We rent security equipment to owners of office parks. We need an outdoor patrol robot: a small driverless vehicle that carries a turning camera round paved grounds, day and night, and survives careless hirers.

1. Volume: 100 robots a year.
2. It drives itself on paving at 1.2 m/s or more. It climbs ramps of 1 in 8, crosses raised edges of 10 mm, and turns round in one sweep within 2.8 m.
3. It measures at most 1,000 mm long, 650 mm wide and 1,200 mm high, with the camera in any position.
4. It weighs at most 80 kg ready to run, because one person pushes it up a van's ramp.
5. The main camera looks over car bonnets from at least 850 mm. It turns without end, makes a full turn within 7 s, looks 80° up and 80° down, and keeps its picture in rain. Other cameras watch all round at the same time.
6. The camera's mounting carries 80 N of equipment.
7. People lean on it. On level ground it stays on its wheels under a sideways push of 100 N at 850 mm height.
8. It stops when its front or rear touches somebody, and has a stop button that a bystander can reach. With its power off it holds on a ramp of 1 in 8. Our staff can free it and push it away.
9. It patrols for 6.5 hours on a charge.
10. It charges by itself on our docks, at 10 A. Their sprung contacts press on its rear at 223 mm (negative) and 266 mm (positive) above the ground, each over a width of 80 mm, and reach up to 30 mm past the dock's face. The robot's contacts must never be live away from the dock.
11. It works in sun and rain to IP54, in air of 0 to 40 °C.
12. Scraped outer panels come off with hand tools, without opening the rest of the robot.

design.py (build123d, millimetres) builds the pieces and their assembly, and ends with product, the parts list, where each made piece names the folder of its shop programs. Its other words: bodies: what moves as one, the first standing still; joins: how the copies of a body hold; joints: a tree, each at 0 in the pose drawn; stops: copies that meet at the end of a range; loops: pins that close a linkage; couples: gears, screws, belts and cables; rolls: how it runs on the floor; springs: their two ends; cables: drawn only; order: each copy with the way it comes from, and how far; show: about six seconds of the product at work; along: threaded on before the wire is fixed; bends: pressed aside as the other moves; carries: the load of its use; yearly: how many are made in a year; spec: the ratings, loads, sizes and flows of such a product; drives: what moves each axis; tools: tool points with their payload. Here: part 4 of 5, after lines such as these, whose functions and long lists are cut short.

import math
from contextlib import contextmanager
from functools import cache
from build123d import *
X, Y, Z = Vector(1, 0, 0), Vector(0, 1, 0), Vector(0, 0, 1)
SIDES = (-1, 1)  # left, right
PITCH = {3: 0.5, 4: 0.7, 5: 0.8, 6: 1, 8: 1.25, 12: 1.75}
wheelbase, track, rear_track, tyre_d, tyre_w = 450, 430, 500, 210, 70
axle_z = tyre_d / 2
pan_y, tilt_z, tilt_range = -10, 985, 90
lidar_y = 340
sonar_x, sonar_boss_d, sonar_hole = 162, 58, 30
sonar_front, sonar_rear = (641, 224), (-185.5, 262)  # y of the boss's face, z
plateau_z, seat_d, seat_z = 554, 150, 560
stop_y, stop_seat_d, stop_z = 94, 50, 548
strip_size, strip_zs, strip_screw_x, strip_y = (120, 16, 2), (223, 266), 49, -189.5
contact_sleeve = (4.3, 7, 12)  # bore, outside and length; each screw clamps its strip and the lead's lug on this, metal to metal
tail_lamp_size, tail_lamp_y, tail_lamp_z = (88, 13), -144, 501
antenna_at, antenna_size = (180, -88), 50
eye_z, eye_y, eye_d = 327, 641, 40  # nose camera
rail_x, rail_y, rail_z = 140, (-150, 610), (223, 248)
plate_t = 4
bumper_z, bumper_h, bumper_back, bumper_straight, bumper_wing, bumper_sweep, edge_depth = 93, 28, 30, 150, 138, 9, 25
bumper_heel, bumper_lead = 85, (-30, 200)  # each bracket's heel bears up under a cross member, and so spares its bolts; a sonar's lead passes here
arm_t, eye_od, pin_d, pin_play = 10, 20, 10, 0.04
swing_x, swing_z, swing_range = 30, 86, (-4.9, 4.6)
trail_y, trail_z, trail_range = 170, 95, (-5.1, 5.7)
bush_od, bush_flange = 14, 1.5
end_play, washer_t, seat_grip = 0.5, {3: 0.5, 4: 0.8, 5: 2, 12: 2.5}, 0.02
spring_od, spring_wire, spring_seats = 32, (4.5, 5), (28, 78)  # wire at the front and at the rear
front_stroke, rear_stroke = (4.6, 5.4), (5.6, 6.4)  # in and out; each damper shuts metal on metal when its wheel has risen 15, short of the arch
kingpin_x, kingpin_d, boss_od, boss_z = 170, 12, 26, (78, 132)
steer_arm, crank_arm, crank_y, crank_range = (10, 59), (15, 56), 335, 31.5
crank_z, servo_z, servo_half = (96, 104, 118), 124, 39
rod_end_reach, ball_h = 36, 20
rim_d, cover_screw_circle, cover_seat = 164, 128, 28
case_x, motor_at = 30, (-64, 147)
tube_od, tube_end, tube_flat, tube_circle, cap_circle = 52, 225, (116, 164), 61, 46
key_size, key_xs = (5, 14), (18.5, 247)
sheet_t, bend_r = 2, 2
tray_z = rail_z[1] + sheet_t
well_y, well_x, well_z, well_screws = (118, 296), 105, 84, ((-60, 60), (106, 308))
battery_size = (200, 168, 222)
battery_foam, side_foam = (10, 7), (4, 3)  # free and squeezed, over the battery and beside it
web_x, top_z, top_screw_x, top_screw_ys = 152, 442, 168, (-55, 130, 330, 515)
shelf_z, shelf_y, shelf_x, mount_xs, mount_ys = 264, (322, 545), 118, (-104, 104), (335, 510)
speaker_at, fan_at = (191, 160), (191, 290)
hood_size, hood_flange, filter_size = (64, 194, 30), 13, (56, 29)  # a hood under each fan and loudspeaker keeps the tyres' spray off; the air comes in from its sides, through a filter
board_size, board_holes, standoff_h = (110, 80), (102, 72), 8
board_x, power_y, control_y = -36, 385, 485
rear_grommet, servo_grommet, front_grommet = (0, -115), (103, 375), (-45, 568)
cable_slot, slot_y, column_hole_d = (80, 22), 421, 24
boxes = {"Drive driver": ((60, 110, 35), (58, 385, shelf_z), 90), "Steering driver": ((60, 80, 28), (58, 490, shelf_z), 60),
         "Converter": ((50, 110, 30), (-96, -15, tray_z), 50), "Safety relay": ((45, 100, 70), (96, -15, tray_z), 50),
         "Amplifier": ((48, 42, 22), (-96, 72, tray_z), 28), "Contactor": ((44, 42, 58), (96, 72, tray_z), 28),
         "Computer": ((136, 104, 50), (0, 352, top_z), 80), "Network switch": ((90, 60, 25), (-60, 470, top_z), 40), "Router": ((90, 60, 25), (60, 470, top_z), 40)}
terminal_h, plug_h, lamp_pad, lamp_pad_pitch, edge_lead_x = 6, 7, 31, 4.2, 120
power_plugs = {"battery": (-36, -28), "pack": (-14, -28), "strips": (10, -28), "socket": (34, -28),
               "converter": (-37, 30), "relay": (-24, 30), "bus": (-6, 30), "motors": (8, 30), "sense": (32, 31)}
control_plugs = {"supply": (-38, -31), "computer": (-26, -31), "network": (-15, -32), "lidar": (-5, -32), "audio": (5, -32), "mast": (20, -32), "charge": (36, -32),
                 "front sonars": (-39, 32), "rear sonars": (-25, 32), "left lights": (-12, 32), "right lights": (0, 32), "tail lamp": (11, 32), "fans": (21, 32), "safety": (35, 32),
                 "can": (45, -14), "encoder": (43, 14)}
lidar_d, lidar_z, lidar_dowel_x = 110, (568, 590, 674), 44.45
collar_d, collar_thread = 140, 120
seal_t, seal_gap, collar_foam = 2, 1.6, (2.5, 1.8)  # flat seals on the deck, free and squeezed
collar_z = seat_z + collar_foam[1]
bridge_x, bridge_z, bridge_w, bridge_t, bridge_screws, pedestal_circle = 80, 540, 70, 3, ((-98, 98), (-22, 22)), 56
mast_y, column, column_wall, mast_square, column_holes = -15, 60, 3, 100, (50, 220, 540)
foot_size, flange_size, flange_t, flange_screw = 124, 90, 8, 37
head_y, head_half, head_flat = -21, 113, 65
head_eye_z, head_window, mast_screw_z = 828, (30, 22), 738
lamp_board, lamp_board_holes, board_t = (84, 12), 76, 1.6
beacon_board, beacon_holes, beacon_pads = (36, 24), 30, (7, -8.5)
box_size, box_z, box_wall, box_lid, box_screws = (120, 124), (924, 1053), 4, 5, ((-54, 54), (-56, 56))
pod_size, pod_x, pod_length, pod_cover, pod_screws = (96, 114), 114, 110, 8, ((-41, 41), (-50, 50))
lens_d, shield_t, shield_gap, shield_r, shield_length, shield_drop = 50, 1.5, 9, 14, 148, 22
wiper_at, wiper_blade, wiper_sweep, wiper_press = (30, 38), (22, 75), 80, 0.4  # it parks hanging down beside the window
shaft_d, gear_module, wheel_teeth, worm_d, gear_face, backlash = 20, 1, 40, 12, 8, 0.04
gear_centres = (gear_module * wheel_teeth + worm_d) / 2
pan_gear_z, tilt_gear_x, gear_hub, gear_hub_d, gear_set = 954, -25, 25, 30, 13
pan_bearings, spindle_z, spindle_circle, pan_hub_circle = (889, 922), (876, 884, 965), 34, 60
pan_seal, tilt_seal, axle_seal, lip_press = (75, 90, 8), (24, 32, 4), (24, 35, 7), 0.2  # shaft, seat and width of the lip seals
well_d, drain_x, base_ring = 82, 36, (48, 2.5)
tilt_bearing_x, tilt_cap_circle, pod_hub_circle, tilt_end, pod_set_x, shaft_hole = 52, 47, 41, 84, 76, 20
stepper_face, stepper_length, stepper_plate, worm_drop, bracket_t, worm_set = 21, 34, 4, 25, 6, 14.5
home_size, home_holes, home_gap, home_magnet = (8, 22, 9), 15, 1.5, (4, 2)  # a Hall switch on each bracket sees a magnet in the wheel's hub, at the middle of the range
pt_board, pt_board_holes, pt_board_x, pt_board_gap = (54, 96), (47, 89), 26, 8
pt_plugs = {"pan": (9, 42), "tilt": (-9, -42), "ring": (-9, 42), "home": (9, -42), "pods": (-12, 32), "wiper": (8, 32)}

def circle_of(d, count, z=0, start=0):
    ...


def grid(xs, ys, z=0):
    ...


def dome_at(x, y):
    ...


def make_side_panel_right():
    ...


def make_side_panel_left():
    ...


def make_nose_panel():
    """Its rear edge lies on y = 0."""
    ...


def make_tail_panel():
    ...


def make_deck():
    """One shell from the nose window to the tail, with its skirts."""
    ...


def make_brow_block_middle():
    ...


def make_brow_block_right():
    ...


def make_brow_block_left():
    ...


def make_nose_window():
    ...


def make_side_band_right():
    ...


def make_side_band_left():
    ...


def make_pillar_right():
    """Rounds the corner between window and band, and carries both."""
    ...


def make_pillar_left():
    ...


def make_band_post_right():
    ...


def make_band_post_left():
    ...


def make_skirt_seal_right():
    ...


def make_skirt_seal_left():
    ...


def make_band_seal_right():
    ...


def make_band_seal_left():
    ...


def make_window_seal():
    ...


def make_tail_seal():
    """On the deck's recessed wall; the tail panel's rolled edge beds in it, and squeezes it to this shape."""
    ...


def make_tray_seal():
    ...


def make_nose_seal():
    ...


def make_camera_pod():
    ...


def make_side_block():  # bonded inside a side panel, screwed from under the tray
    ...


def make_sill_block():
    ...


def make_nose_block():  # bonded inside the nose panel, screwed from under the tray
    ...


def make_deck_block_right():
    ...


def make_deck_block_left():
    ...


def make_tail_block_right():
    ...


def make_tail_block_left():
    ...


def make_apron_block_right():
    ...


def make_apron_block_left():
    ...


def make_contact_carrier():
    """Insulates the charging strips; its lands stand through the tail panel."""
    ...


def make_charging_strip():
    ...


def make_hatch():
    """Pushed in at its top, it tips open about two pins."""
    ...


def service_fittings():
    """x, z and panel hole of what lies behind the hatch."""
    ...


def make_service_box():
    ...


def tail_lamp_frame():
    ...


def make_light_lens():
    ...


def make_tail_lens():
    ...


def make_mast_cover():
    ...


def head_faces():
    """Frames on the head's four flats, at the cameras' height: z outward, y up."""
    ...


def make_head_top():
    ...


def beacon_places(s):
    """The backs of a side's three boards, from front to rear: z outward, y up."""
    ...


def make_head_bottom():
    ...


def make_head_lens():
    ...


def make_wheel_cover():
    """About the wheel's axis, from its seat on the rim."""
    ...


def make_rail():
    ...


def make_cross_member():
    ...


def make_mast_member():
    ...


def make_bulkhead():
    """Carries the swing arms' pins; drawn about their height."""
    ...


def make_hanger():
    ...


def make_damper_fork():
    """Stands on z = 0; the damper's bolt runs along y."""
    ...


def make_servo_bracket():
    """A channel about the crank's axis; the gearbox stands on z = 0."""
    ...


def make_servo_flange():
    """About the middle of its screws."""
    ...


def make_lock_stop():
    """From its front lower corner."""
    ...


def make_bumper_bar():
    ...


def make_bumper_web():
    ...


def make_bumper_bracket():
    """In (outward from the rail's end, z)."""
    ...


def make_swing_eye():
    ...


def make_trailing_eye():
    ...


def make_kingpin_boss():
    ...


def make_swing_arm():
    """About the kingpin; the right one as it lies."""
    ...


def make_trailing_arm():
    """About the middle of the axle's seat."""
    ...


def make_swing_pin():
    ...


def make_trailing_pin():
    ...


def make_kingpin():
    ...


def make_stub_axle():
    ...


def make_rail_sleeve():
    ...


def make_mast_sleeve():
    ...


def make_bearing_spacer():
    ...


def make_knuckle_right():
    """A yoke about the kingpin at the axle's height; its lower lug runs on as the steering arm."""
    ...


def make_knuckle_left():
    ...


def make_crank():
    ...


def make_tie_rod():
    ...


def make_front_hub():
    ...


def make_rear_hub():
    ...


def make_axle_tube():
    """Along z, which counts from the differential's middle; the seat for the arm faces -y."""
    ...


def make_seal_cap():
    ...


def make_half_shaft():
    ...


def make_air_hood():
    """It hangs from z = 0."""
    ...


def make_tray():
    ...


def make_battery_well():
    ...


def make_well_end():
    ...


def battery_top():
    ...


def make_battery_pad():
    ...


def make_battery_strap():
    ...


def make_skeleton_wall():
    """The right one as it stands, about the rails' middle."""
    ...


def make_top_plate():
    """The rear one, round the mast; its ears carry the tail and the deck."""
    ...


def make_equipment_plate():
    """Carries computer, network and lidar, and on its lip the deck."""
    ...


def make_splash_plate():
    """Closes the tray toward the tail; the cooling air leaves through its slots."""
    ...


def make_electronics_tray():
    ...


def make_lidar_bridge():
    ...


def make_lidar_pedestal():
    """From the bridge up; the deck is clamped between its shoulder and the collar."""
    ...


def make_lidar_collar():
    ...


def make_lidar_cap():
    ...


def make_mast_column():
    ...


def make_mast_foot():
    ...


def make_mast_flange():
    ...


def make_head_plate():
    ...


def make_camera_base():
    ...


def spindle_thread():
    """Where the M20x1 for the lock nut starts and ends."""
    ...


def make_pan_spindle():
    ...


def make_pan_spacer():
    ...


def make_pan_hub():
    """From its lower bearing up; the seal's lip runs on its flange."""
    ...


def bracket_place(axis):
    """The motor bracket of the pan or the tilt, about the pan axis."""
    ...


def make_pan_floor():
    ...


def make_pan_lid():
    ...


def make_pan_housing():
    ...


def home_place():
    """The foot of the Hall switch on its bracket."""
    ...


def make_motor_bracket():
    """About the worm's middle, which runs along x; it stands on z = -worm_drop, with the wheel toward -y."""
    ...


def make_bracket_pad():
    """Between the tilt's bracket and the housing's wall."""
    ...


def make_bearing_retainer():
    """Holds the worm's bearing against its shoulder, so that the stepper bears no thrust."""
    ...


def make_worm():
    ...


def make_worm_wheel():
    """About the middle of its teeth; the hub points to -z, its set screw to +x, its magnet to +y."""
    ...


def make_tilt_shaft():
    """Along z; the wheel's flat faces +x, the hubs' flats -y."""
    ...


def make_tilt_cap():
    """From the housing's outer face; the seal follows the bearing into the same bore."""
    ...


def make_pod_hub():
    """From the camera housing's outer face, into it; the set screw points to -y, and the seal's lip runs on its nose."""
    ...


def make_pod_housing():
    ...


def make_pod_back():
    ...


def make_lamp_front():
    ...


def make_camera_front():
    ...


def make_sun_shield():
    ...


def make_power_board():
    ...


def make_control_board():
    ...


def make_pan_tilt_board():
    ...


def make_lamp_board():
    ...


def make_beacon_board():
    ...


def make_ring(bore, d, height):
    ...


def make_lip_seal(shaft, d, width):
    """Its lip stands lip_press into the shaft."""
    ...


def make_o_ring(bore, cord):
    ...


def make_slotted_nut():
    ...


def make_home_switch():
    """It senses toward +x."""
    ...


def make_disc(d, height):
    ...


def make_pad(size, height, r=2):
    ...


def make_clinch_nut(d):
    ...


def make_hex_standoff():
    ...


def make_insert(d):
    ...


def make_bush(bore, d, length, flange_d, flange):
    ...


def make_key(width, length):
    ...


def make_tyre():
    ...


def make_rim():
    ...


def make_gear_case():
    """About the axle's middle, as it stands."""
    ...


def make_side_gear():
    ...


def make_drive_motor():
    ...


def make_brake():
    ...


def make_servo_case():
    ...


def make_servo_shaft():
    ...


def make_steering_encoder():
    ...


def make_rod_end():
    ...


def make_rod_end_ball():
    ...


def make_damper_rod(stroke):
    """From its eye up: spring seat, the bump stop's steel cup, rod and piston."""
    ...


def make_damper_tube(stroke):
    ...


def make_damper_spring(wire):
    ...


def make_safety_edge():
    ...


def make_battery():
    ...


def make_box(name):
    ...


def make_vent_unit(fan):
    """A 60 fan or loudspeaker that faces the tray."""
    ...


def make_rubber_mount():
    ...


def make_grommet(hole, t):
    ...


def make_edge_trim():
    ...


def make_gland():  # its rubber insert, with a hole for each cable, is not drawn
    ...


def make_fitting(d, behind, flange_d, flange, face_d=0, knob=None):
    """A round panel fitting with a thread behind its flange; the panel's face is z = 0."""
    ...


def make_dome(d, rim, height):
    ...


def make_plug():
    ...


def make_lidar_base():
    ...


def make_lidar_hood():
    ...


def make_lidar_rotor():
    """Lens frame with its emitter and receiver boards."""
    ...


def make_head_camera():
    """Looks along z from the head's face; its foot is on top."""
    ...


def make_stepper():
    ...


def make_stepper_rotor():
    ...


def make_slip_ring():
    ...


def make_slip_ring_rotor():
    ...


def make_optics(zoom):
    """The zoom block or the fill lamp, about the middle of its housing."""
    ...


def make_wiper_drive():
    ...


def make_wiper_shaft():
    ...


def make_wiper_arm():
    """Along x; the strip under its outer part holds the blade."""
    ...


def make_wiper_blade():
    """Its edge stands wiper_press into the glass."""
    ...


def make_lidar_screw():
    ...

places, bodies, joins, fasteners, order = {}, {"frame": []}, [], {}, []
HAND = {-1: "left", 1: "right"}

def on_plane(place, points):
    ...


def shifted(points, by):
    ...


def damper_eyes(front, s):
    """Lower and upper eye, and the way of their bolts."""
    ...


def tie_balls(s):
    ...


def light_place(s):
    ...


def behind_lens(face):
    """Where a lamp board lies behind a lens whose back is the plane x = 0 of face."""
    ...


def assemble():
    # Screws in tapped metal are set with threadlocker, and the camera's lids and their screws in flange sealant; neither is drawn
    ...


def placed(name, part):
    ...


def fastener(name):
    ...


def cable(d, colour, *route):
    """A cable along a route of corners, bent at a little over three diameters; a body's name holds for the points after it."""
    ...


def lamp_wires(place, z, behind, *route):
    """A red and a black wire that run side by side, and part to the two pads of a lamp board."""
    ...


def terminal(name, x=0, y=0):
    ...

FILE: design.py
def plug(name, x=0):
    """The mouth of a socket on the power board or the control board."""
    (u, v), y = (power_plugs[name], power_y) if name in power_plugs else (control_plugs[name], control_y)
    return Vector(board_x + u + x, y + v, shelf_z - sheet_t + standoff_h + board_t + plug_h)


def up_to(point, z):
    return Vector(Vector(point).X, Vector(point).Y, z)


def hop(a, b, z):
    return [a, up_to(a, z), up_to(b, z), b]


def body_cables():
    """Most power, the drive motor's leads and the safety leads run along the right wall, and the converter's, the audio and the rear sonars' leads along the left, each cable in a lane of its own."""
    # The cables are tied to the walls' posts; ties and plugs are not drawn
    lanes = {1: iter(range(346, 436, 6)), -1: iter(range(330, 436, 5))}
    top = battery_top() + 10
    plus, minus = (lambda x=0: Vector(25 + x, sum(well_y) / 2 + 55, top)), (lambda x=0: Vector(x - 25, sum(well_y) / 2 + 55, top))

    def run(d, colour, side, start, end, *more):
        """start and end: a point that is reached from above, or the last corners of a longer way."""
        start, end = ([Vector(p) for p in (way if isinstance(way, list) else [way])] for way in (start, end))
        a, b, z = start[-1], end[0], next(lanes[side])
        x = side * (web_x - 2 - d / 2)
        return cable(d, colour, *start, up_to(a, z), (x, a.Y, z), (x, b.Y, z), up_to(b, z), *end, *more)

    def front(dx, dy, z):
        return [(front_grommet[0] + dx, front_grommet[1] + dy, z)]
    (sw_x, sw_z, _), (reset_x, button_z, _), (_, socket_z, _), (release_x, _, _), _ = service_fittings().values()
    safe = lambda k, row: terminal("Safety relay", 8 * k - 16, 3 * row)
    motor_y, motor_z = motor_at
    edge_x, edge_z = edge_lead_x, bumper_z + bumper_h / 2
    power = [cable(6, "red", plus(), up_to(plus(), 342), (sw_x - 5, 100, 342), (sw_x - 5, -20, sw_z), (sw_x - 5, -94.5, sw_z)),
             cable(6, "red", (sw_x + 5, -94.5, sw_z), (sw_x + 5, 40, sw_z), up_to(terminal("Contactor", -12), sw_z), terminal("Contactor", -12)),
             run(6, "red", 1, terminal("Contactor", 12), terminal("Drive driver", 21)),
             cable(6, "black", *hop(minus(), terminal("Drive driver", 14), 350)),
             cable(4, "red", *hop(terminal("Contactor", -6), plug("battery", 3.6), 362)),
             cable(4, "black", *hop(minus(-6), plug("battery", -3.6), 340)),
             cable(4, "red", *hop(plus(-6), plug("pack", 3.6), 356)),
             cable(4, "black", *hop(minus(6), plug("pack", -3.6), 345)),
             cable(3, "black", *hop(terminal("Drive driver", 18, 4), plug("bus"), 338)),
             *[cable(4, colour, *hop(terminal("Drive driver", x), terminal("Steering driver", x + 12), 330)) for x, colour in ((6, "black"), (10.5, "red"))],
             run(5, "black", -1, plug("converter"), terminal("Converter", -10)),
             run(5, "black", -1, terminal("Converter", 10), plug("supply")),
             run(4, "black", 1, plug("relay"), safe(0, -1)),
             cable(4, "yellow", *hop(safe(0, 1), terminal("Contactor", 3), 346)),
             run(6, "black", 1, plug("socket"), [(40, -66, socket_z + 26), (0, -66, socket_z), (0, -104.5, socket_z)]),
             *[run(4, colour, 1, plug("strips", s * 3.6), [(s * strip_screw_x + 35, -88, 300 + s * 4), (s * strip_screw_x, -157, 300 + s * 4), (s * strip_screw_x, -157, z), (s * strip_screw_x, -169.5, z)])
               for s, z, colour in zip(SIDES, strip_zs, ("black", "red"))]]
    drives = [run(8, "orange", 1, terminal("Drive driver", 0), [(60, -70, 312), (-3.8, -70, 312), (-3.8, -115, 290), (-3.8, -115, 212)], (60, -138, 205), "rear swing", (76, -138, motor_z), (76, motor_y - 40, motor_z)),
              cable(4, "black", (release_x - 3, -100.5, button_z), (release_x - 3, -80, button_z), (3, -84, 304), (3, -119.6, 290), (3, -119.6, 216), (95, -122, 212),
                    "rear swing", (104, -92, 196), (104, -36, 196), (114, -8, 172), (130, -8, motor_z), (130, motor_y + 34, motor_z)),
              run(4, "grey", 1, terminal("Drive driver", -14), [(80, -80, 298), (5.5, -80, 298), (5.5, -115, 285), (5.5, -115, 218)], (95, -113, 205),
                  "rear swing", (110, -92, 196), (110, -36, 196), (120, -14, 178), (158, -14, 170), (158, -22, motor_z), (158, motor_y + 23, motor_z)),
              cable(6, "orange", terminal("Steering driver", 6), up_to(terminal("Steering driver", 6), 335), (servo_grommet[0], servo_grommet[1] + 3, 335), (servo_grommet[0], servo_grommet[1] + 3, 205),
                    (60, crank_y, 205), (28.5, crank_y, 205)),
              cable(3, "grey", plug("encoder"), up_to(plug("encoder"), 318), (servo_grommet[0], servo_grommet[1] - 4, 318), (servo_grommet[0], servo_grommet[1] - 4, 160), (70, crank_y, servo_z - 7.5), (26, crank_y, servo_z - 7.5)),
              cable(3, "violet", *hop(plug("can", -1.6), terminal("Steering driver", -18), 314)),
              cable(3, "violet", *hop(terminal("Steering driver", -10), terminal("Drive driver", -21), 322)),
              cable(3, "violet", *hop(terminal("Drive driver", -24.5), (0, sum(well_y) / 2 - 55, top - 2), 336)),
              cable(3, "grey", *hop(plug("charge"), plug("sense"), 302))]
    safety = [cable(4, "yellow", (0, stop_y, stop_z + seal_gap - 40), (0, stop_y, 400), up_to(safe(1, 1), 400), safe(1, 1)),
              run(4, "yellow", 1, safe(2, 1), front(4, -3, 212), (-edge_x + 8, 575, 190), (-edge_x, 585, edge_z), (-edge_x, rail_y[1] + bumper_back + plate_t, edge_z)),
              cable(4, "yellow", safe(3, -1), up_to(safe(3, -1), 343), (60, -76, 343), (3, -76, 290), (3, -110.4, 278), (3, -110.4, 219), (edge_x - 30, -138, 218),
                    (edge_x - 8, -138, 190), (edge_x, -128, edge_z), (edge_x, rail_y[0] - bumper_back - plate_t, edge_z)),
              run(4, "yellow", 1, safe(4, 1), plug("safety")),
              run(4, "yellow", 1, safe(3, 1), terminal("Drive driver", -8)),
              cable(3, "yellow", *hop(terminal("Drive driver", -8, 4), terminal("Steering driver", -3), 326)),
              *[cable(3, "yellow", safe(k, -1), up_to(safe(k, -1), button_z + lift), (60, -58, button_z + lift), (x, -62, button_z + lift), (x, -84, button_z), (x, -100.5, button_z))
                for k, x, lift in ((1, reset_x, 22), (2, release_x + 3, 0))]]
    fittings = []
    for s in SIDES:
        x = s * sonar_x
        fittings += [cable(3, "grey", plug("front sonars", s * 2.5), up_to(plug("front sonars", s * 2.5), 304), *front(s * 2.5 - 2, 2, 304), *front(s * 2.5 - 2, 2, 206),
                           *[(s * u, rail_y[1] + bumper_lead[0], bumper_lead[1]) for u in (95, 150)], (x, 596, sonar_front[1]), (x, sonar_front[0] - 24, sonar_front[1])),
                     run(3, "grey", -1, plug("rear sonars", s * 2.5), [(s * 130, -86, 286), (x, -120, 286), (x, -136, sonar_rear[1]), (x, sonar_rear[0] + 24, sonar_rear[1])]),
                     cable(3, "black", plug("fans", s * 1.5), up_to(plug("fans", s * 1.5), 345), (s * 110, fan_at[1] + 24, 345), (s * (fan_at[0] + 24), fan_at[1] + 24, 345), (s * (fan_at[0] + 24), fan_at[1] + 24, tray_z + 20)),
                     cable(3, "black", terminal("Amplifier", s * 6), up_to(terminal("Amplifier", s * 6), 331), (s * 125, 108, 331), (s * speaker_at[0], speaker_at[1], 331), (s * speaker_at[0], speaker_at[1], tray_z + 32))]
        place, start = behind_lens(light_place(s)), plug(f"{HAND[s]} lights")
        [behind] = on_plane(place, [(lamp_pad, 0, -20)])
        fittings += lamp_wires(place, 0, -20, start, up_to(start, 326), (s * 132, wheelbase, 326), (s * 205, wheelbase, 326), up_to(behind, 305))
    fittings.append(run(4, "black", -1, plug("audio"), terminal("Amplifier", -15)))
    return [*power, *drives, *safety, *fittings]


def deck_cables():
    """Through the top plate to the computer, the network and the lidar."""
    slot = lambda x, z: (x, slot_y, z)
    riser = lambda d, colour, start, x, end, z, *over: cable(d, colour, start, up_to(start, 400), slot(x, 400), slot(x, z), *over, up_to(end, z), end)
    net_x, net_z, _ = service_fittings()["Network socket"]
    cables = [riser(5, "black", plug("computer"), -22, terminal("Computer", -30), 520), riser(3, "violet", plug("can", 1.6), -14, terminal("Computer", -16), 516),
              riser(3, "black", plug("network", -1.5), -30, terminal("Network switch", -36), 488), riser(3, "black", plug("network", 1.5), 30, terminal("Router", 30), 488),
              cable(4, "blue", *hop(terminal("Computer", -46), terminal("Network switch", -29), 515)),
              cable(4, "blue", *hop(terminal("Network switch", 36), terminal("Router", -30), 492)),
              cable(3, "black", terminal("Amplifier", 15), up_to(terminal("Amplifier", 15), 412), (-126, 104, 412), (-126, 330, 412), slot(21, 412), slot(21, 512),
                    up_to(terminal("Computer", 40), 512), terminal("Computer", 40)),
              cable(5, "black", (0, lidar_y - 12.5, lidar_z[0]), (0, lidar_y - 12.5, 524), (4, 408, 524), up_to(terminal("Network switch", 29), 497), terminal("Network switch", 29)),
              cable(3, "black", plug("lidar"), up_to(plug("lidar"), 394), slot(12, 394), slot(12, 530), (4.2, lidar_y + 6, 530), (4.2, lidar_y - 10, 548), (4.2, lidar_y - 10, lidar_z[0])),
              cable(4, "blue", (0, eye_y - 40, eye_z), (0, 565, eye_z), (0, 565, 410), slot(-4, 410), slot(-4, 490), up_to(terminal("Network switch", 22), 490), terminal("Network switch", 22)),
              cable(4, "blue", (net_x, -104.5, net_z), (net_x, -60, net_z), (124, -20, 432), (124, 330, 432), slot(4, 418), slot(4, 495), up_to(terminal("Network switch", 15), 495), terminal("Network switch", 15)),
              *lamp_wires(behind_lens(tail_lamp_frame()), 0, -28, plug("tail lamp"), up_to(plug("tail lamp"), 424), (-120, 330, 424), (-120, 100, 424), (-48, 60, 424), (-48, -30, 424), (-48, -30, tail_lamp_z))]
    for s in SIDES:
        x, y = s * (antenna_at[0] - 16), antenna_at[1]
        end = terminal("Router", s * 8)
        cables.append(cable(3, "black", (x, y, dome_at(x, y)), (x, y, 480), (s * 135, 60, 480), *([(-140, 495, 480), (end.X, 495, 488)] if s < 0 else [(135, 420, 488)]), up_to(end, 488), end))
    return cables


def mast_cables():
    """Up the column to the head and the slip ring."""
    front, (low, middle, high) = mast_y + column / 2, (tray_z + flange_t + z for z in column_holes)
    ring_z = spindle_z[2] - 19

    def from_switch(k, dx, dz):
        start = terminal("Network switch", 8 - 7 * k)
        return [start, up_to(start, 490), (-118 - 3 * k, 425, 490), (-118 - 3 * k, 112, middle + dz), (dx - 12, 80, middle + dz), (dx, 50, middle + dz), (dx, mast_y - 8, middle + dz)]

    def from_board(dx, z, start=None):
        start = start or plug("mast", dx)
        return [start, up_to(start, z), (-112 + dx, 320, z), (-112 + dx, 112, z), (dx, 75, z), (dx, 50, low), (dx, mast_y + 8, low)]
    out = lambda dx, dz, y: [(dx, mast_y - 8, high + dz), (dx, y, high + dz)]
    ways = [[(-3, front + 20, head_eye_z - 6)], [(42, front + 18, high + 6), (42, head_y, head_eye_z - 6)], [(-41, front + 22, high - 4), (-41, -72, high - 4), (0, -72, head_eye_z - 6)], [(-42, front + 16, high + 6), (-42, head_y, head_eye_z - 6)]]
    cables = []
    for k, (face, way, (dx, dz)) in enumerate(zip(head_faces(), ways, ((-3, 7), (6, 4), (-3, -1), (-7, 3)))):
        back = face.origin - face.z_dir * 33 - Z * 6
        cables.append(cable(3, "blue", *from_switch(k, dx, dz), *out(dx, dz, way[0][1]), *way, back))
    cables.append(cable(3, "blue", *from_switch(4, 2, -5), (2, pan_y, 800), (2, pan_y, ring_z)))
    cables.append(cable(4, "black", *from_board(-2, 378), (-2, pan_y, 800), (-2, pan_y, ring_z)))
    cables.append(cable(3, "red", *from_board(-6, 372, plug("motors")), (0.6, pan_y + 3.4, 800), (0.6, pan_y + 3.4, ring_z)))
    for s in SIDES:
        dx = 4 + s * 2
        boards = beacon_places(s)
        for t, colour in zip(SIDES, ("red", "black")):  # from the mast to the front board, and on from board to board
            pad = lambda place, end: on_plane(place, [(s * end * beacon_pads[0] + t * lamp_pad_pitch / 2, beacon_pads[1], z) for z in (-12 - t, 0)])
            riser = [*from_board(dx, 384 + s * 2), (dx, mast_y + 8, high - 3), (dx, front + 30, high - 3)]
            cables.append(cable(1.4, colour, *shifted(riser, Vector(1, 1, 1) * 0.6 * t), *pad(boards[0], 1)))
            cables += [cable(1.4, colour, *pad(a, -1)[::-1], *pad(b, 1)) for a, b in zip(boards, boards[1:])]
    return cables


def camera_cables():
    at_pan = lambda *points: [Vector(p) + Y * pan_y for p in points]
    mouth = lambda name, dx=0: Vector(pt_board_x + pt_plugs[name][0] + dx, pan_y - pt_plugs[name][1], box_z[1] - box_lid - pt_board_gap - board_t - plug_h)
    to_board = lambda name, z, dx=0: [up_to(mouth(name, dx), z), mouth(name, dx)]
    home = lambda name, *points: at_pan(*on_plane(bracket_place(name) * home_place(), [(-home_size[0] / 2 - by, 0, home_size[2] / 2) for by in (0, 12)]), *points)
    ring_z, motor_y = spindle_z[2] + 3, stepper_face + stepper_length - 8
    cables = [cable(3, "black", "pan", *at_pan((-1.3, -1, ring_z), (-3, -14, 973), (-4, -24, 986)), *to_board("ring", 1000)),
              cable(3, "grey", "pan", *at_pan((gear_centres + 12, -motor_y, pan_gear_z + 21.1), (gear_centres + 12, -motor_y, 992)), *to_board("pan", 1010)),
              cable(3, "grey", "pan", *at_pan((tilt_gear_x + 21.1, motor_y, 1002), (8, motor_y, 1002)), *to_board("tilt", 1006)),
              cable(2, "grey", "pan", *home("pan"), *to_board("home", 945, 2)),
              cable(2, "grey", "pan", *home("tilt", (-16, -38, 1022), (0, -20, 1026), (30, 22, 1026)), *to_board("home", 1016, -2)),
              cable(2.5, "blue", "pan", *at_pan((1.3, 1, ring_z), (3, 14, 973), (14, 24, 984), (shaft_hole + 4, 22, 1004), (shaft_hole, 14, 1020)),
                    "tilt", *at_pan((shaft_hole - 1.3, 1.3, 1012), (shaft_hole - 1.3, 1.3, tilt_z + 1.3), (pod_x - 24, 1.3, tilt_z + 1.3)))]  # the zoom camera's Ethernet
    wiper = [(tilt_end + 3.5, 1.3, tilt_z - 1.3), (tilt_end + 3.5, 18, tilt_z + wiper_at[1]), (pod_x + wiper_at[0] - 8, 40, tilt_z + wiper_at[1])]
    for name, shift, dx, dy, rest in (("pods", 2, 1.3, -1.3, [(pod_x - 24, -1.3, tilt_z - 1.3)]), ("pods", -2, -1.3, -1.3, [(24 - pod_x, -1.3, tilt_z - 1.3)]), ("wiper", 0, 1.3, 1.3, wiper)):
        start, x = mouth(name, shift), shaft_hole + dx
        cables.append(cable(2.5, "black", "pan", start, up_to(start, 1006), *at_pan((x + shift, -18, 1000), (x, -12, 1020)), "tilt", *at_pan((x, dy, 1012), (x, dy, tilt_z - 1.3), *rest)))
    return cables


# ---------------------------------------------------------------- the product

GREY, BLACK, WHITE, COATED = "#7d8389 paint", "#26272a paint", "#f2f2f0 paint", "black paint"
SMOKED, DYED, RED, ZINC, ANODISED = "#101114 plastic", "#2c2d30 plastic", "#e0202a plastic", "zinc steel", "black anodised aluminium"
S235, S355, C45, SS = "mild steel S235", "structural steel S355", "steel C45", "stainless steel 303"
AL, SHEET, PROFILE = "aluminium 6061-T6", "aluminium 5052-H32", "aluminium 6063-T6"
WHEEL = "wheel 210 x 70, solid rubber tyre on an aluminium rim"
AXLE_DRIVE = "differential gear motor 24 V 400 W brushless, 23:1, with 1 N m spring-applied brake and 1024-line encoder"
SERVO = "servo motor 24 V 60 W with planetary gearbox 100:1"
ROD_END = "rod end M8 female with wide ball"
DAMPER = "coil-over damper 107 between eyes, 10 stroke, 102.4 shut on the steel cup of its rubber bump stop, spring 50 N/mm, 57 free"
REAR_DAMPER = "coil-over damper 107 between eyes, 12 stroke, 101.4 shut on the steel cup of its rubber bump stop, spring 70 N/mm, 57 free"
LIDAR = "16-line lidar with its brushless spin motor, 12 V 9 W"
SONAR = "ultrasonic range sensor M30, 12 V, 3.3 V serial output"
FISHEYE = "wide-angle network camera M40, 12 V passive PoE, 2 W"
STOP = "latching stop button 22, two break contacts"
STEPPER = "stepper motor NEMA 17 x 34, 1.3 A, 0.28 N m"
SLIP_RING = "capsule slip ring 12.4, 12 ways, 2 A, Ethernet"
WIPER = "wiper gear motor 24 V 1 W with a park switch and a knurled 4 shaft"
WIPER_ARM = "sprung wiper arm with a 53 rubber blade, for a knurled 4 shaft"


def thread(male, d, pitch, start, end):
    return {"male": male, "d": d, "pitch": pitch, "from": tuple(start), "to": tuple(end)}


def taps(d, points, way, depth):
    return [thread(False, d, PITCH[d], p, Vector(p) + way * depth) for p in points]


def barrel(d, length):
    return [thread(True, d, 1.5, (0, 0, 0), (0, 0, -length))]


def made(folder, material, finish, **more):
    return {"folder": folder, "material": material, "finish": finish, **more}


def bought(name, finish, grams, threads=(), **more):
    return {"bought": name, "finish": finish, "grams": grams, **({"threads": threads} if threads else {}), **more}


def foam_tape(size, grams):
    return bought("self-adhesive closed-cell EPDM foam tape {:g} x {:g}, from the roll".format(*size), "black rubber", grams, material="foam")


def boxed(name, sold_as, grams, finish=ANODISED):
    pitch = boxes[name][2]
    return bought(sold_as, finish, grams, taps(4, grid([0], (-pitch / 2, pitch / 2)), Z, 8))


def standard(kind, d, length=None):
    return {"bought": f"{kind} {'' if kind == 'TAPPING' else 'M'}{d}{f'x{length}' if length else ''}", "finish": "stainless steel"}


def joint(name, on, point, axis, span=None, kind="hinge", moves=None, **more):
    return {"name": name, "type": kind, "on": on, "moves": moves or name, "at": tuple(Vector(point)), "axis": tuple(Vector(axis)), **({"range": list(span)} if span else {}), **more}


def named(piece, body):
    return next(c for c in bodies[body] if c.rpartition("-")[0] == piece)

def running_gear():
    """Joints, loops, springs and stops of suspension and steering."""
    joints = [joint("rear swing", "frame", (0, trail_y, trail_z), X, trail_range),
              joint("steering", "frame", (0, crank_y, crank_z[0]), Z, (-crank_range, crank_range), moves="crank")]
    loops, springs, stops = [], [], []
    for s in SIDES:
        arm, knuckle, (inner, outer) = f"{HAND[s]} swing arm", f"{HAND[s]} knuckle", tie_balls(s)
        joints += [joint(arm, "frame", (s * swing_x, wheelbase, swing_z), Y * -s, swing_range),
                   joint(knuckle, arm, (s * kingpin_x, wheelbase, axle_z), Z),
                   joint(f"front {HAND[s]} wheel", knuckle, (s * track / 2, wheelbase, axle_z), -X),
                   joint(f"rear {HAND[s]} wheel", "rear swing", (s * rear_track / 2, 0, axle_z), -X),
                   joint(f"{HAND[s]} tie rod", "crank", inner, X, (-40, 40), "ball")]
        loops.append({"between": [f"{HAND[s]} tie rod", knuckle], "at": tuple(outer), "axis": tuple(Z), "type": "ball"})
        for front, carrier in ((True, arm), (False, "rear swing")):
            name, (low, top, bolt) = f"{'front' if front else 'rear'} {HAND[s]} damper", damper_eyes(front, s)
            way, kind, (bump, droop) = (top - low).normalized(), "Damper" if front else "Rear damper", front_stroke if front else rear_stroke
            joints += [joint(name, "frame", top, bolt), joint(name + " rod", name, low, way, (-bump, droop), "slide")]
            loops.append({"between": [name + " rod", carrier], "at": tuple(low), "axis": tuple(bolt)})
            springs.append({"copy": named(f"{kind} spring", name), "from": [name + " rod", tuple(low + way * spring_seats[0])], "to": [name, tuple(low + way * spring_seats[1])]})
            stops += [{"joint": name + " rod", "at": end, "between": [named(f"{kind} rod", name + " rod"), named(f"{kind} tube", name)]} for end in (-bump, droop)]
    return joints, loops, springs, stops


assemble()
gear_joints, loops, springs, gear_stops = running_gear()

if __name__ == "__main__":
    assembly = Compound(children=[
        *placed("Side panel right", make_side_panel_right()),  # Side panel right
        *placed("Side panel left", make_side_panel_left()),  # Side panel left
        *placed("Nose panel", make_nose_panel()),  # Nose panel
        *placed("Tail panel", make_tail_panel()),  # Tail panel
        *placed("Deck", make_deck()),  # Deck
        *placed("Deck block right", make_deck_block_right()),  # Deck block right
        *placed("Deck block left", make_deck_block_left()),  # Deck block left
        *placed("Brow block middle", make_brow_block_middle()),  # Brow block middle
        *placed("Brow block right", make_brow_block_right()),  # Brow block right
        *placed("Brow block left", make_brow_block_left()),  # Brow block left
        *placed("Nose window", make_nose_window()),  # Nose window
        *placed("Side band right", make_side_band_right()),  # Side band right
        *placed("Side band left", make_side_band_left()),  # Side band left
        *placed("Pillar right", make_pillar_right()),  # Pillar right
        *placed("Pillar left", make_pillar_left()),  # Pillar left
        *placed("Band post right", make_band_post_right()),  # Band post right
        *placed("Band post left", make_band_post_left()),  # Band post left
        *placed("Camera pod", make_camera_pod()),  # Camera pod
        *placed("Side block", make_side_block()),  # Side block
        *placed("Sill block", make_sill_block()),  # Sill block
        *placed("Nose block", make_nose_block()),  # Nose block
        *placed("Tail block right", make_tail_block_right()),  # Tail block right
        *placed("Tail block left", make_tail_block_left()),  # Tail block left
        *placed("Apron block right", make_apron_block_right()),  # Apron block right
        *placed("Apron block left", make_apron_block_left()),  # Apron block left
        *placed("Contact carrier", make_contact_carrier()),  # Contact carrier
        *placed("Charging strip", make_charging_strip()),  # Charging strip
        *placed("Hatch", make_hatch()),  # Hatch
        *placed("Service box", make_service_box()),  # Service box
        *placed("Light lens", make_light_lens()),  # Light lens
        *placed("Tail lens", make_tail_lens()),  # Tail lens
        *placed("Mast cover", make_mast_cover()),  # Mast cover
        *placed("Head top", make_head_top()),  # Head top
        *placed("Head bottom", make_head_bottom()),  # Head bottom
        *placed("Head lens", make_head_lens()),  # Head lens
        *placed("Wheel cover", make_wheel_cover()),  # Wheel cover
        *placed("Rail", make_rail()),  # Rail
        *placed("Rail sleeve", make_rail_sleeve()),  # Rail sleeve
        *placed("Mast sleeve", make_mast_sleeve()),  # Mast sleeve
        *placed("Cross member", make_cross_member()),  # Cross member
        *placed("Mast member", make_mast_member()),  # Mast member
        *placed("Bulkhead", make_bulkhead()),  # Bulkhead
        *placed("Hanger", make_hanger()),  # Hanger
        *placed("Damper fork", make_damper_fork()),  # Damper fork
        *placed("Servo bracket", make_servo_bracket()),  # Servo bracket
        *placed("Servo flange", make_servo_flange()),  # Servo flange
        *placed("Lock stop", make_lock_stop()),  # Lock stop
        *placed("Bumper web", make_bumper_web()),  # Bumper web
        *placed("Bumper bar", make_bumper_bar()),  # Bumper bar
        *placed("Bumper bracket", make_bumper_bracket()),  # Bumper bracket
        *placed("Swing arm", make_swing_arm()),  # Swing arm
        *placed("Swing eye", make_swing_eye()),  # Swing eye
        *placed("Kingpin boss", make_kingpin_boss()),  # Kingpin boss
        *placed("Trailing arm", make_trailing_arm()),  # Trailing arm
        *placed("Trailing eye", make_trailing_eye()),  # Trailing eye
        *placed("Knuckle right", make_knuckle_right()),  # Knuckle right
        *placed("Knuckle left", make_knuckle_left()),  # Knuckle left
        *placed("Swing pin", make_swing_pin()),  # Swing pin
        *placed("Trailing pin", make_trailing_pin()),  # Trailing pin
        *placed("Kingpin", make_kingpin()),  # Kingpin
        *placed("Stub axle", make_stub_axle()),  # Stub axle
        *placed("Bearing spacer", make_bearing_spacer()),  # Bearing spacer
        *placed("Crank", make_crank()),  # Crank
        *placed("Tie rod", make_tie_rod()),  # Tie rod
        *placed("Front hub", make_front_hub()),  # Front hub
        *placed("Rear hub", make_rear_hub()),  # Rear hub
        *placed("Axle tube", make_axle_tube()),  # Axle tube
        *placed("Seal cap", make_seal_cap()),  # Seal cap
        *placed("Half shaft", make_half_shaft()),  # Half shaft
        *placed("Tray", make_tray()),  # Tray
        *placed("Battery well", make_battery_well()),  # Battery well
        *placed("Well end", make_well_end()),  # Well end
        *placed("Battery strap", make_battery_strap()),  # Battery strap
        *placed("Battery pad", make_battery_pad()),  # Battery pad
        *placed("Skeleton wall", make_skeleton_wall()),  # Skeleton wall
        *placed("Top plate", make_top_plate()),  # Top plate
        *placed("Equipment plate", make_equipment_plate()),  # Equipment plate
        *placed("Splash plate", make_splash_plate()),  # Splash plate
        *placed("Air hood", make_air_hood()),  # Air hood
        *placed("Electronics tray", make_electronics_tray()),  # Electronics tray
        *placed("Lidar bridge", make_lidar_bridge()),  # Lidar bridge
        *placed("Lidar pedestal", make_lidar_pedestal()),  # Lidar pedestal
        *placed("Lidar collar", make_lidar_collar()),  # Lidar collar
        *placed("Lidar cap", make_lidar_cap()),  # Lidar cap
        *placed("Mast column", make_mast_column()),  # Mast column
        *placed("Mast foot", make_mast_foot()),  # Mast foot
        *placed("Mast flange", make_mast_flange()),  # Mast flange
        *placed("Head plate", make_head_plate()),  # Head plate
        *placed("Camera base", make_camera_base()),  # Camera base
        *placed("Pan spindle", make_pan_spindle()),  # Pan spindle
        *placed("Pan hub", make_pan_hub()),  # Pan hub
        *placed("Pan spacer", make_pan_spacer()),  # Pan spacer
        *placed("Pan floor", make_pan_floor()),  # Pan floor
        *placed("Pan lid", make_pan_lid()),  # Pan lid
        *placed("Pan housing", make_pan_housing()),  # Pan housing
        *placed("Motor bracket", make_motor_bracket()),  # Motor bracket
        *placed("Bracket pad", make_bracket_pad()),  # Bracket pad
        *placed("Bearing retainer", make_bearing_retainer()),  # Bearing retainer
        *placed("Worm", make_worm()),  # Worm
        *placed("Worm wheel", make_worm_wheel()),  # Worm wheel
        *placed("Tilt shaft", make_tilt_shaft()),  # Tilt shaft
        *placed("Tilt cap", make_tilt_cap()),  # Tilt cap
        *placed("Pod hub", make_pod_hub()),  # Pod hub
        *placed("Pod housing", make_pod_housing()),  # Pod housing
        *placed("Pod back", make_pod_back()),  # Pod back
        *placed("Lamp front", make_lamp_front()),  # Lamp front
        *placed("Camera front", make_camera_front()),  # Camera front
        *placed("Sun shield", make_sun_shield()),  # Sun shield
        *placed("Power board", make_power_board()),  # Power board
        *placed("Control board", make_control_board()),  # Control board
        *placed("Pan-tilt board", make_pan_tilt_board()),  # Pan-tilt board
        *placed("Lamp board", make_lamp_board()),  # Lamp board
        *placed("Beacon board", make_beacon_board()),  # Beacon board
        *placed("Tyre", make_tyre()),  # Tyre
        *placed("Rim", make_rim()),  # Rim
        *placed("Gear case", make_gear_case()),  # Gear case
        *placed("Side gear", make_side_gear()),  # Side gear
        *placed("Drive motor", make_drive_motor()),  # Drive motor
        *placed("Parking brake", make_brake()),  # Parking brake
        *placed("Motor encoder", make_dome(46, 13, 3)),  # Motor encoder
        *placed("Steering servo", make_servo_case()),  # Steering servo
        *placed("Servo shaft", make_servo_shaft()),  # Servo shaft
        *placed("Steering encoder", make_steering_encoder()),  # Steering encoder
        *placed("Encoder magnet", make_ring(22.05, 27, 4)),  # Encoder magnet
        *placed("Crank washer", make_ring(4.3, 18, 1.5)),  # Crank washer
        *placed("Key 4x14", make_key(4, 14)),  # Key 4x14
        *placed("Key 5x14", make_key(*key_size)),  # Key 5x14
        *placed("Rod end", make_rod_end()),  # Rod end
        *placed("Rod end ball", make_rod_end_ball()),  # Rod end ball
        *placed("Damper tube", make_damper_tube(front_stroke)),  # Damper tube
        *placed("Damper rod", make_damper_rod(front_stroke)),  # Damper rod
        *placed("Damper spring", make_damper_spring(spring_wire[0])),  # Damper spring
        *placed("Rear damper tube", make_damper_tube(rear_stroke)),  # Rear damper tube
        *placed("Rear damper rod", make_damper_rod(rear_stroke)),  # Rear damper rod
        *placed("Rear damper spring", make_damper_spring(spring_wire[1])),  # Rear damper spring
        *placed("Arm bush", make_bush(pin_d, bush_od, 10, 18, bush_flange)),  # Arm bush
        *placed("Kingpin bush", make_bush(kingpin_d, kingpin_d + 4, 14, 22, 2)),  # Kingpin bush
        *placed("Bearing 6203 outer ring", make_ring(24.9, 40, 12)),  # Bearing 6203 outer ring
        *placed("Bearing 6203 inner ring", make_ring(17, 24.4, 12)),  # Bearing 6203 inner ring
        *placed("Bearing 6804 outer ring", make_ring(24.3, 32, 7)),  # Bearing 6804 outer ring
        *placed("Bearing 6804 inner ring", make_ring(20, 23.8, 7)),  # Bearing 6804 inner ring
        *placed("Bearing 685 outer ring", make_ring(7.3, 11, 5)),  # Bearing 685 outer ring
        *placed("Bearing 685 inner ring", make_ring(5, 6.9, 5)),  # Bearing 685 inner ring
        *placed("Lip seal", make_lip_seal(*axle_seal)),  # Lip seal
        *placed("Pan seal", make_lip_seal(*pan_seal)),  # Pan seal
        *placed("Tilt seal", make_lip_seal(*tilt_seal)),  # Tilt seal
        *placed("Base O-ring", make_o_ring(*base_ring)),  # Base O-ring
        *placed("Slotted nut", make_slotted_nut()),  # Slotted nut
        *placed("Washer M12", make_ring(13, 24, washer_t[12])),  # Washer M12
        *placed("Washer M5", make_ring(5.3, 15, washer_t[5])),  # Washer M5
        *placed("Skirt seal left", make_skirt_seal_left()),  # Skirt seal left
        *placed("Skirt seal right", make_skirt_seal_right()),  # Skirt seal right
        *placed("Band seal left", make_band_seal_left()),  # Band seal left
        *placed("Band seal right", make_band_seal_right()),  # Band seal right
        *placed("Window seal", make_window_seal()),  # Window seal
        *placed("Tail seal", make_tail_seal()),  # Tail seal
        *placed("Tray seal", make_tray_seal()),  # Tray seal
        *placed("Nose seal", make_nose_seal()),  # Nose seal
        *placed("Collar seal", make_ring(collar_thread + 3, collar_d - 1, collar_foam[0])),  # Collar seal
        *placed("Deck plug", make_plug()),  # Deck plug
        *placed("Button seal", make_ring(23, 40, seal_t)),  # Button seal
        *placed("Washer M3", make_ring(3.2, 7, washer_t[3])),  # Washer M3
        *placed("Washer M4", make_ring(4.3, 9, washer_t[4])),  # Washer M4
        *placed("Contact sleeve", make_ring(*contact_sleeve)),  # Contact sleeve
        *placed("Cable gland", make_gland()),  # Cable gland
        *placed("Column grommet", make_grommet(column_hole_d, column_wall)),  # Column grommet
        *placed("Edge trim", make_edge_trim()),  # Edge trim
        *placed("Cable bush", make_bush(7, 8.9, 4, 11, 1)),  # Cable bush
        *placed("Safety edge", make_safety_edge()),  # Safety edge
        *placed("Clinch nut M4", make_clinch_nut(4)),  # Clinch nut M4
        *placed("Clinch nut M5", make_clinch_nut(5)),  # Clinch nut M5
        *placed("Standoff M3x8", make_ring(3, 4.2, standoff_h)),  # Standoff M3x8
        *placed("Hex standoff", make_hex_standoff()),  # Hex standoff
        *placed("Insert M4", make_insert(4)),  # Insert M4
        *placed("Insert M5", make_insert(5)),  # Insert M5
        *placed("Dowel 4x10", make_disc(4, 10)),  # Dowel 4x10
        *placed("Dowel 3x16", make_disc(3, 16)),  # Dowel 3x16
        *placed("Magnet", make_disc(6, 3)),  # Magnet
        *placed("Spacer 6x8", make_ring(3.2, 6, pt_board_gap)),  # Spacer 6x8
        *placed("Spacer 6x9", make_ring(3.2, 6, shield_gap)),  # Spacer 6x9
        *placed("Grommet", make_grommet(22, sheet_t)),  # Grommet
        *placed("Rubber mount", make_rubber_mount()),  # Rubber mount
        *placed("Battery", make_battery()),  # Battery
        *placed("Top foam", make_pad((26, battery_size[1] - 14), battery_foam[0])),  # Top foam
        *placed("Side foam", make_pad((100, 80), side_foam[0])),  # Side foam
        *placed("Drive driver", make_box("Drive driver")),  # Drive driver
        *placed("Steering driver", make_box("Steering driver")),  # Steering driver
        *placed("Converter", make_box("Converter")),  # Converter
        *placed("Safety relay", make_box("Safety relay")),  # Safety relay
        *placed("Amplifier", make_box("Amplifier")),  # Amplifier
        *placed("Contactor", make_box("Contactor")),  # Contactor
        *placed("Computer", make_box("Computer")),  # Computer
        *placed("Network switch", make_box("Network switch")),  # Network switch
        *placed("Router", make_box("Router")),  # Router
        *placed("Fan", make_vent_unit(True)),  # Fan
        *placed("Air filter", make_disc(*filter_size)),  # Air filter
        *placed("Loudspeaker", make_vent_unit(False)),  # Loudspeaker
        *placed("Antenna", make_pad((antenna_size, antenna_size), 4, 5)),  # Antenna
        *placed("Sonar", make_fitting(sonar_hole, 24, 38, 3, 25)),  # Sonar
        *placed("Sonar face", make_disc(25, 2.5)),  # Sonar face
        *placed("Nose camera", make_fitting(eye_d, 40, 54, 4, 38)),  # Nose camera
        *placed("Nose lens", make_dome(38, 2, 13)),  # Nose lens
        *placed("Stop button", make_fitting(22, 40, 46, 6, 36)),  # Stop button
        *placed("Stop knob", make_dome(36, 10, 5)),  # Stop knob
        *placed("Main switch", make_fitting(22, 30, 30, 4, knob=(28, 14))),  # Main switch
        *placed("Reset button", make_fitting(16, 24, 19, 3, 13)),  # Reset button
        *placed("Release button", make_fitting(16, 24, 19, 3, 13)),  # Release button
        *placed("Charging socket", make_fitting(20, 20, 26, 5, 15)),  # Charging socket
        *placed("Network socket", make_fitting(20, 20, 26, 5, 15)),  # Network socket
        *placed("Ring nut M16", make_ring(16, 22, 5)),  # Ring nut M16
        *placed("Ring nut M20", make_ring(20, 28, 5)),  # Ring nut M20
        *placed("Ring nut M22", make_ring(22, 30, 5)),  # Ring nut M22
        *placed("Ring nut M30", make_ring(30, 38, 5)),  # Ring nut M30
        *placed("Ring nut M40", make_ring(40, 48, 5)),  # Ring nut M40
        *placed("Lidar base", make_lidar_base()),  # Lidar base
        *placed("Lidar hood", make_lidar_hood()),  # Lidar hood
        *placed("Lidar rotor", make_lidar_rotor()),  # Lidar rotor
        *placed("Lidar screw", make_lidar_screw()),  # Lidar screw
        *placed("Head camera", make_head_camera()),  # Head camera
        *placed("Head window", make_pad((head_window[0] - 0.3, head_window[1] - 0.3), 1.5)),  # Head window
        *placed("Lens hood", make_ring(14, 24, 11.4)),  # Lens hood
        *placed("Microphone membrane", make_disc(9, 0.3)),  # Microphone membrane
        *placed("Stepper", make_stepper()),  # Stepper
        *placed("Stepper rotor", make_stepper_rotor()),  # Stepper rotor
        *placed("Slip ring", make_slip_ring()),  # Slip ring
        *placed("Slip ring rotor", make_slip_ring_rotor()),  # Slip ring rotor
        *placed("Home switch", make_home_switch()),  # Home switch
        *placed("Home magnet", make_disc(*home_magnet)),  # Home magnet
        *placed("Zoom camera", make_optics(True)),  # Zoom camera
        *placed("Fill lamp", make_optics(False)),  # Fill lamp
        *placed("Camera glass", make_disc(lens_d + 5.8, 3)),  # Camera glass
        *placed("Lamp glass", make_disc(lens_d + 5.8, 3)),  # Lamp glass
        *placed("Wiper drive", make_wiper_drive()),  # Wiper drive
        *placed("Wiper shaft", make_wiper_shaft()),  # Wiper shaft
        *placed("Wiper arm", make_wiper_arm()),  # Wiper arm
        *placed("Wiper blade", make_wiper_blade()),  # Wiper blade
        *fastener("Button screw M3x14"),  # Button screw M3x14
        *fastener("Button screw M3x8"),  # Button screw M3x8
        *fastener("Button screw M4x10"),  # Button screw M4x10
        *fastener("Button screw M4x16"),  # Button screw M4x16
        *fastener("Button screw M4x20"),  # Button screw M4x20
        *fastener("Button screw M4x22"),  # Button screw M4x22
        *fastener("Button screw M4x30"),  # Button screw M4x30
        *fastener("Button screw M4x6"),  # Button screw M4x6
        *fastener("Button screw M4x8"),  # Button screw M4x8
        *fastener("Button screw M5x10"),  # Button screw M5x10
        *fastener("Button screw M5x12"),  # Button screw M5x12
        *fastener("Button screw M8x35"),  # Button screw M8x35
        *fastener("Button screw M8x40"),  # Button screw M8x40
        *fastener("Cap screw M3x12"),  # Cap screw M3x12
        *fastener("Cap screw M3x16"),  # Cap screw M3x16
        *fastener("Cap screw M3x6"),  # Cap screw M3x6
        *fastener("Cap screw M3x8"),  # Cap screw M3x8
        *fastener("Cap screw M4x10"),  # Cap screw M4x10
        *fastener("Cap screw M4x16"),  # Cap screw M4x16
        *fastener("Cap screw M5x12"),  # Cap screw M5x12
        *fastener("Cap screw M6x10"),  # Cap screw M6x10
        *fastener("Cap screw M6x120"),  # Cap screw M6x120
        *fastener("Cap screw M6x14"),  # Cap screw M6x14
        *fastener("Cap screw M6x20"),  # Cap screw M6x20
        *fastener("Cap screw M6x30"),  # Cap screw M6x30
        *fastener("Cap screw M6x40"),  # Cap screw M6x40
        *fastener("Cap screw M6x45"),  # Cap screw M6x45
        *fastener("Cap screw M8x40"),  # Cap screw M8x40
        *fastener("Cap screw M8x45"),  # Cap screw M8x45
        *fastener("Cap screw M8x80"),  # Cap screw M8x80
        *fastener("Countersunk screw M3x16"),  # Countersunk screw M3x16
        *fastener("Countersunk screw M3x6"),  # Countersunk screw M3x6
        *fastener("Countersunk screw M3x8"),  # Countersunk screw M3x8
        *fastener("Countersunk screw M4x10"),  # Countersunk screw M4x10
        *fastener("Countersunk screw M4x12"),  # Countersunk screw M4x12
        *fastener("Countersunk screw M5x12"),  # Countersunk screw M5x12
        *fastener("Lock nut M12"),  # Lock nut M12
        *fastener("Lock nut M4"),  # Lock nut M4
        *fastener("Lock nut M6"),  # Lock nut M6
        *fastener("Lock nut M8"),  # Lock nut M8
        *fastener("Set screw M3x4"),  # Set screw M3x4
        *fastener("Set screw M4x5"),  # Set screw M4x5
        *fastener("Set screw M4x6"),  # Set screw M4x6
        *fastener("Tapping screw 2.2x6.5"),  # Tapping screw 2.2x6.5
        *fastener("Tapping screw 2.9x16"),  # Tapping screw 2.9x16
        *fastener("Tapping screw 2.9x9.5"),  # Tapping screw 2.9x9.5
        *fastener("Thin nut M8"),  # Thin nut M8
    ])

product = {
    "name": "Outdoor security patrol robot",
    "yearly": 100,
    "pieces": {
        "Side panel right": made("side_panel_right", "ABS", GREY),
        "Side panel left": made("side_panel_left", "ABS", GREY),
        "Nose panel": made("nose_panel", "ABS", GREY),
        "Tail panel": made("tail_panel", "ABS", GREY),
        "Deck": made("deck", "ABS", BLACK),
        "Deck block right": made("deck_block_right", "PA12", DYED),
        "Deck block left": made("deck_block_left", "PA12", DYED),
        "Brow block middle": made("brow_block_middle", "PA12", DYED),
        "Brow block right": made("brow_block_right", "PA12", DYED),
        "Brow block left": made("brow_block_left", "PA12", DYED),
        "Nose window": made("nose_window", "acrylic", SMOKED),
        "Side band right": made("side_band_right", "acrylic", SMOKED),
        "Side band left": made("side_band_left", "acrylic", SMOKED),
        "Pillar right": made("pillar_right", "PA12", BLACK),
        "Pillar left": made("pillar_left", "PA12", BLACK),
        "Band post right": made("band_post_right", "PA12", DYED),
        "Band post left": made("band_post_left", "PA12", DYED),
        "Camera pod": made("camera_pod", "PA12", BLACK),
        "Side block": made("side_block", "PA12", DYED),
        "Sill block": made("sill_block", "PA12", DYED),
        "Nose block": made("nose_block", "PA12", DYED),
        "Tail block right": made("tail_block_right", "PA12", DYED),
        "Tail block left": made("tail_block_left", "PA12", DYED),
        "Apron block right": made("apron_block_right", "PA12", DYED),
        "Apron block left": made("apron_block_left", "PA12", DYED),
        "Contact carrier": made("contact_carrier", "PA12", DYED),
        "Charging strip": made("charging_strip", "brass C260", "nickel"),
        "Hatch": made("hatch", "PA12", GREY),
        "Service box": made("service_box", "PA12", DYED),
        "Light lens": made("light_lens", "PC", "#e9dfe6 plastic"),
        "Tail lens": made("tail_lens", "PC", RED),
        "Mast cover": made("mast_cover", "ABS", BLACK),
        "Head top": made("head_top", "ABS", BLACK),
        "Head bottom": made("head_bottom", "PA12", BLACK),
        "Head lens": made("head_lens", "PC", RED),
        "Wheel cover": made("wheel_cover", "ASA", DYED),
        "Rail": made("rail", S235, COATED),
        "Rail sleeve": made("rail_sleeve", S235, COATED),
        "Mast sleeve": made("mast_sleeve", S235, COATED),
        "Cross member": made("cross_member", S235, COATED),
        "Mast member": made("mast_member", S235, COATED),
        "Bulkhead": made("bulkhead", S235, COATED),
        "Hanger": made("hanger", S235, COATED),
        "Damper fork": made("damper_fork", S235, COATED),
        "Servo bracket": made("servo_bracket", S235, COATED),
        "Servo flange": made("servo_flange", S235, COATED),
        "Lock stop": made("lock_stop", S235, COATED),
        "Bumper web": made("bumper_web", S235, COATED),
        "Bumper bar": made("bumper_bar", S235, COATED),
        "Bumper bracket": made("bumper_bracket", S355, COATED),
        "Swing arm": made("swing_arm", S355, COATED),
        "Swing eye": made("swing_eye", S235, COATED),
        "Kingpin boss": made("kingpin_boss", S235, COATED),
        "Trailing arm": made("trailing_arm", S355, COATED),
        "Trailing eye": made("trailing_eye", S235, COATED),
        "Knuckle right": made("knuckle_right", S235, ZINC),
        "Knuckle left": made("knuckle_left", S235, ZINC),
        "Swing pin": made("swing_pin", C45, "blackened steel"),
        "Trailing pin": made("trailing_pin", C45, "blackened steel"),
        "Kingpin": made("kingpin", "alloy steel 42CrMo4", "blackened steel"),
        "Stub axle": made("stub_axle", C45, ZINC),
        "Bearing spacer": made("bearing_spacer", C45, ZINC),
        "Crank": made("crank", C45, ZINC),
        "Tie rod": made("tie_rod", C45, ZINC),
        "Front hub": made("front_hub", AL, ANODISED),
        "Rear hub": made("rear_hub", C45, ZINC),
        "Axle tube": made("axle_tube", AL, ANODISED),
        "Seal cap": made("seal_cap", AL, ANODISED),
        "Half shaft": made("half_shaft", C45, "blackened steel"),
        "Tray": made("tray", SHEET, COATED),
        "Battery well": made("battery_well", SHEET, COATED),
        "Well end": made("well_end", SHEET, COATED),
        "Battery strap": made("battery_strap", SHEET, "aluminium"),
        "Tray seal": made("tray_seal", "rubber EPDM", "black rubber"),
        "Nose seal": made("nose_seal", "rubber EPDM", "black rubber"),
        "Battery pad": made("battery_pad", "rubber EPDM", "black rubber"),
        "Skeleton wall": made("skeleton_wall", SHEET, "aluminium"),
        "Top plate": made("top_plate", SHEET, "aluminium"),
        "Equipment plate": made("equipment_plate", SHEET, "aluminium"),
        "Splash plate": made("splash_plate", SHEET, "aluminium"),
        "Air hood": made("air_hood", SHEET, COATED),
        "Electronics tray": made("electronics_tray", SHEET, "aluminium"),
        "Lidar bridge": made("lidar_bridge", SHEET, "aluminium"),
        "Lidar pedestal": made("lidar_pedestal", AL, ANODISED, threads=[thread(True, collar_thread, 2, (0, 0, seat_z - bridge_z), (0, 0, lidar_z[0] - bridge_z))]),
        "Lidar collar": made("lidar_collar", AL, ANODISED, threads=[thread(False, collar_thread, 2, (0, 0, 0), (0, 0, lidar_z[0] - collar_z))]),
        "Lidar cap": made("lidar_cap", AL, BLACK),
        "Mast column": made("mast_column", AL, "aluminium"),
        "Mast foot": made("mast_foot", AL, "aluminium"),
        "Mast flange": made("mast_flange", AL, "aluminium"),
        "Head plate": made("head_plate", AL, "aluminium"),
        "Camera base": made("camera_base", AL, WHITE),
        "Pan spindle": made("pan_spindle", SS, "stainless steel", threads=[thread(True, shaft_d, 1, *[(0, 0, z) for z in spindle_thread()])]),
        "Pan hub": made("pan_hub", AL, "anodised aluminium"),
        "Pan spacer": made("pan_spacer", SS, "stainless steel"),
        "Pan floor": made("pan_floor", AL, WHITE),
        "Pan lid": made("pan_lid", AL, WHITE),
        "Pan housing": made("pan_housing", PROFILE, WHITE),
        "Motor bracket": made("motor_bracket", AL, "aluminium"),
        "Bracket pad": made("bracket_pad", SHEET, "aluminium"),
        "Bearing retainer": made("bearing_retainer", S235, ZINC),
        "Worm": made("worm", SS, "stainless steel"),
        "Worm wheel": made("worm_wheel", "phosphor bronze", "bronze"),
        "Tilt shaft": made("tilt_shaft", SS, "stainless steel"),
        "Tilt cap": made("tilt_cap", AL, "aluminium"),
        "Pod hub": made("pod_hub", AL, "anodised aluminium"),
        "Pod housing": made("pod_housing", PROFILE, WHITE),
        "Pod back": made("pod_back", AL, WHITE),
        "Lamp front": made("lamp_front", AL, WHITE),
        "Camera front": made("camera_front", AL, WHITE),
        "Sun shield": made("sun_shield", SHEET, WHITE),
        "Power board": made("power_board", "FR4", "green plastic"),
        "Control board": made("control_board", "FR4", "green plastic"),
        "Pan-tilt board": made("pan_tilt_board", "FR4", "green plastic"),
        "Lamp board": made("lamp_board", "FR4", "white plastic"),
        "Beacon board": made("beacon_board", "FR4", "white plastic"),
        "Tyre": bought(WHEEL, "#2b2b2c rubber", 1100, material="rubber NR"),
        "Rim": bought(WHEEL, "black paint", 750, taps(4, circle_of(cover_screw_circle, 6, cover_seat), -Z, 10)),
        "Gear case": bought(AXLE_DRIVE, "aluminium", 2000, [t for s in SIDES for t in taps(4, [(s * case_x, u, v) for u, v, _ in circle_of(tube_circle, 6)], X * -s, 11)]),
        "Side gear": bought(AXLE_DRIVE, "steel", 60),
        "Drive motor": bought(AXLE_DRIVE, "black paint", 2000),
        "Parking brake": bought(AXLE_DRIVE, ZINC, 550),
        "Motor encoder": bought(AXLE_DRIVE, DYED, 50),
        "Steering servo": bought(SERVO, "black paint", 1400, taps(4, circle_of(42, 4, start=45), Z, 9)),
        "Servo shaft": bought(SERVO, "steel", 60, taps(4, [(0, 0, crank_z[0] + 0.5 - servo_z)], Z, 11)),
        "Steering encoder": bought("hollow absolute magnetic encoder 52 x 28 in an aluminium ring, 14 bit, 5 V supply, 3.3 V SPI", ANODISED, 30),
        "Encoder magnet": bought("encoder ring magnet 27 x 22 x 4", "nickel", 6),
        "Crank washer": bought("large washer 4.3 x 18 x 1.5", ZINC, 3),
        "Key 4x14": bought("parallel key DIN 6885 A 4x4x14", "steel", 2),
        "Key 5x14": bought("parallel key DIN 6885 A 5x5x14", "steel", 3),
        "Rod end": bought(ROD_END, ZINC, 32, taps(8, [(rod_end_reach, 0, 0)], -X, 18)),
        "Rod end ball": bought(ROD_END, "steel", 11),
        "Damper tube": bought(DAMPER, ANODISED, 90),
        "Damper rod": bought(DAMPER, "steel", 70),
        "Damper spring": bought(DAMPER, "red paint", 65),
        "Rear damper tube": bought(REAR_DAMPER, ANODISED, 90),
        "Rear damper rod": bought(REAR_DAMPER, "steel", 70),
        "Rear damper spring": bought(REAR_DAMPER, "red paint", 80),
        "Arm bush": bought("flanged sintered bronze bush 10 x 14 x 10", "bronze", 7, material="sintered bronze"),
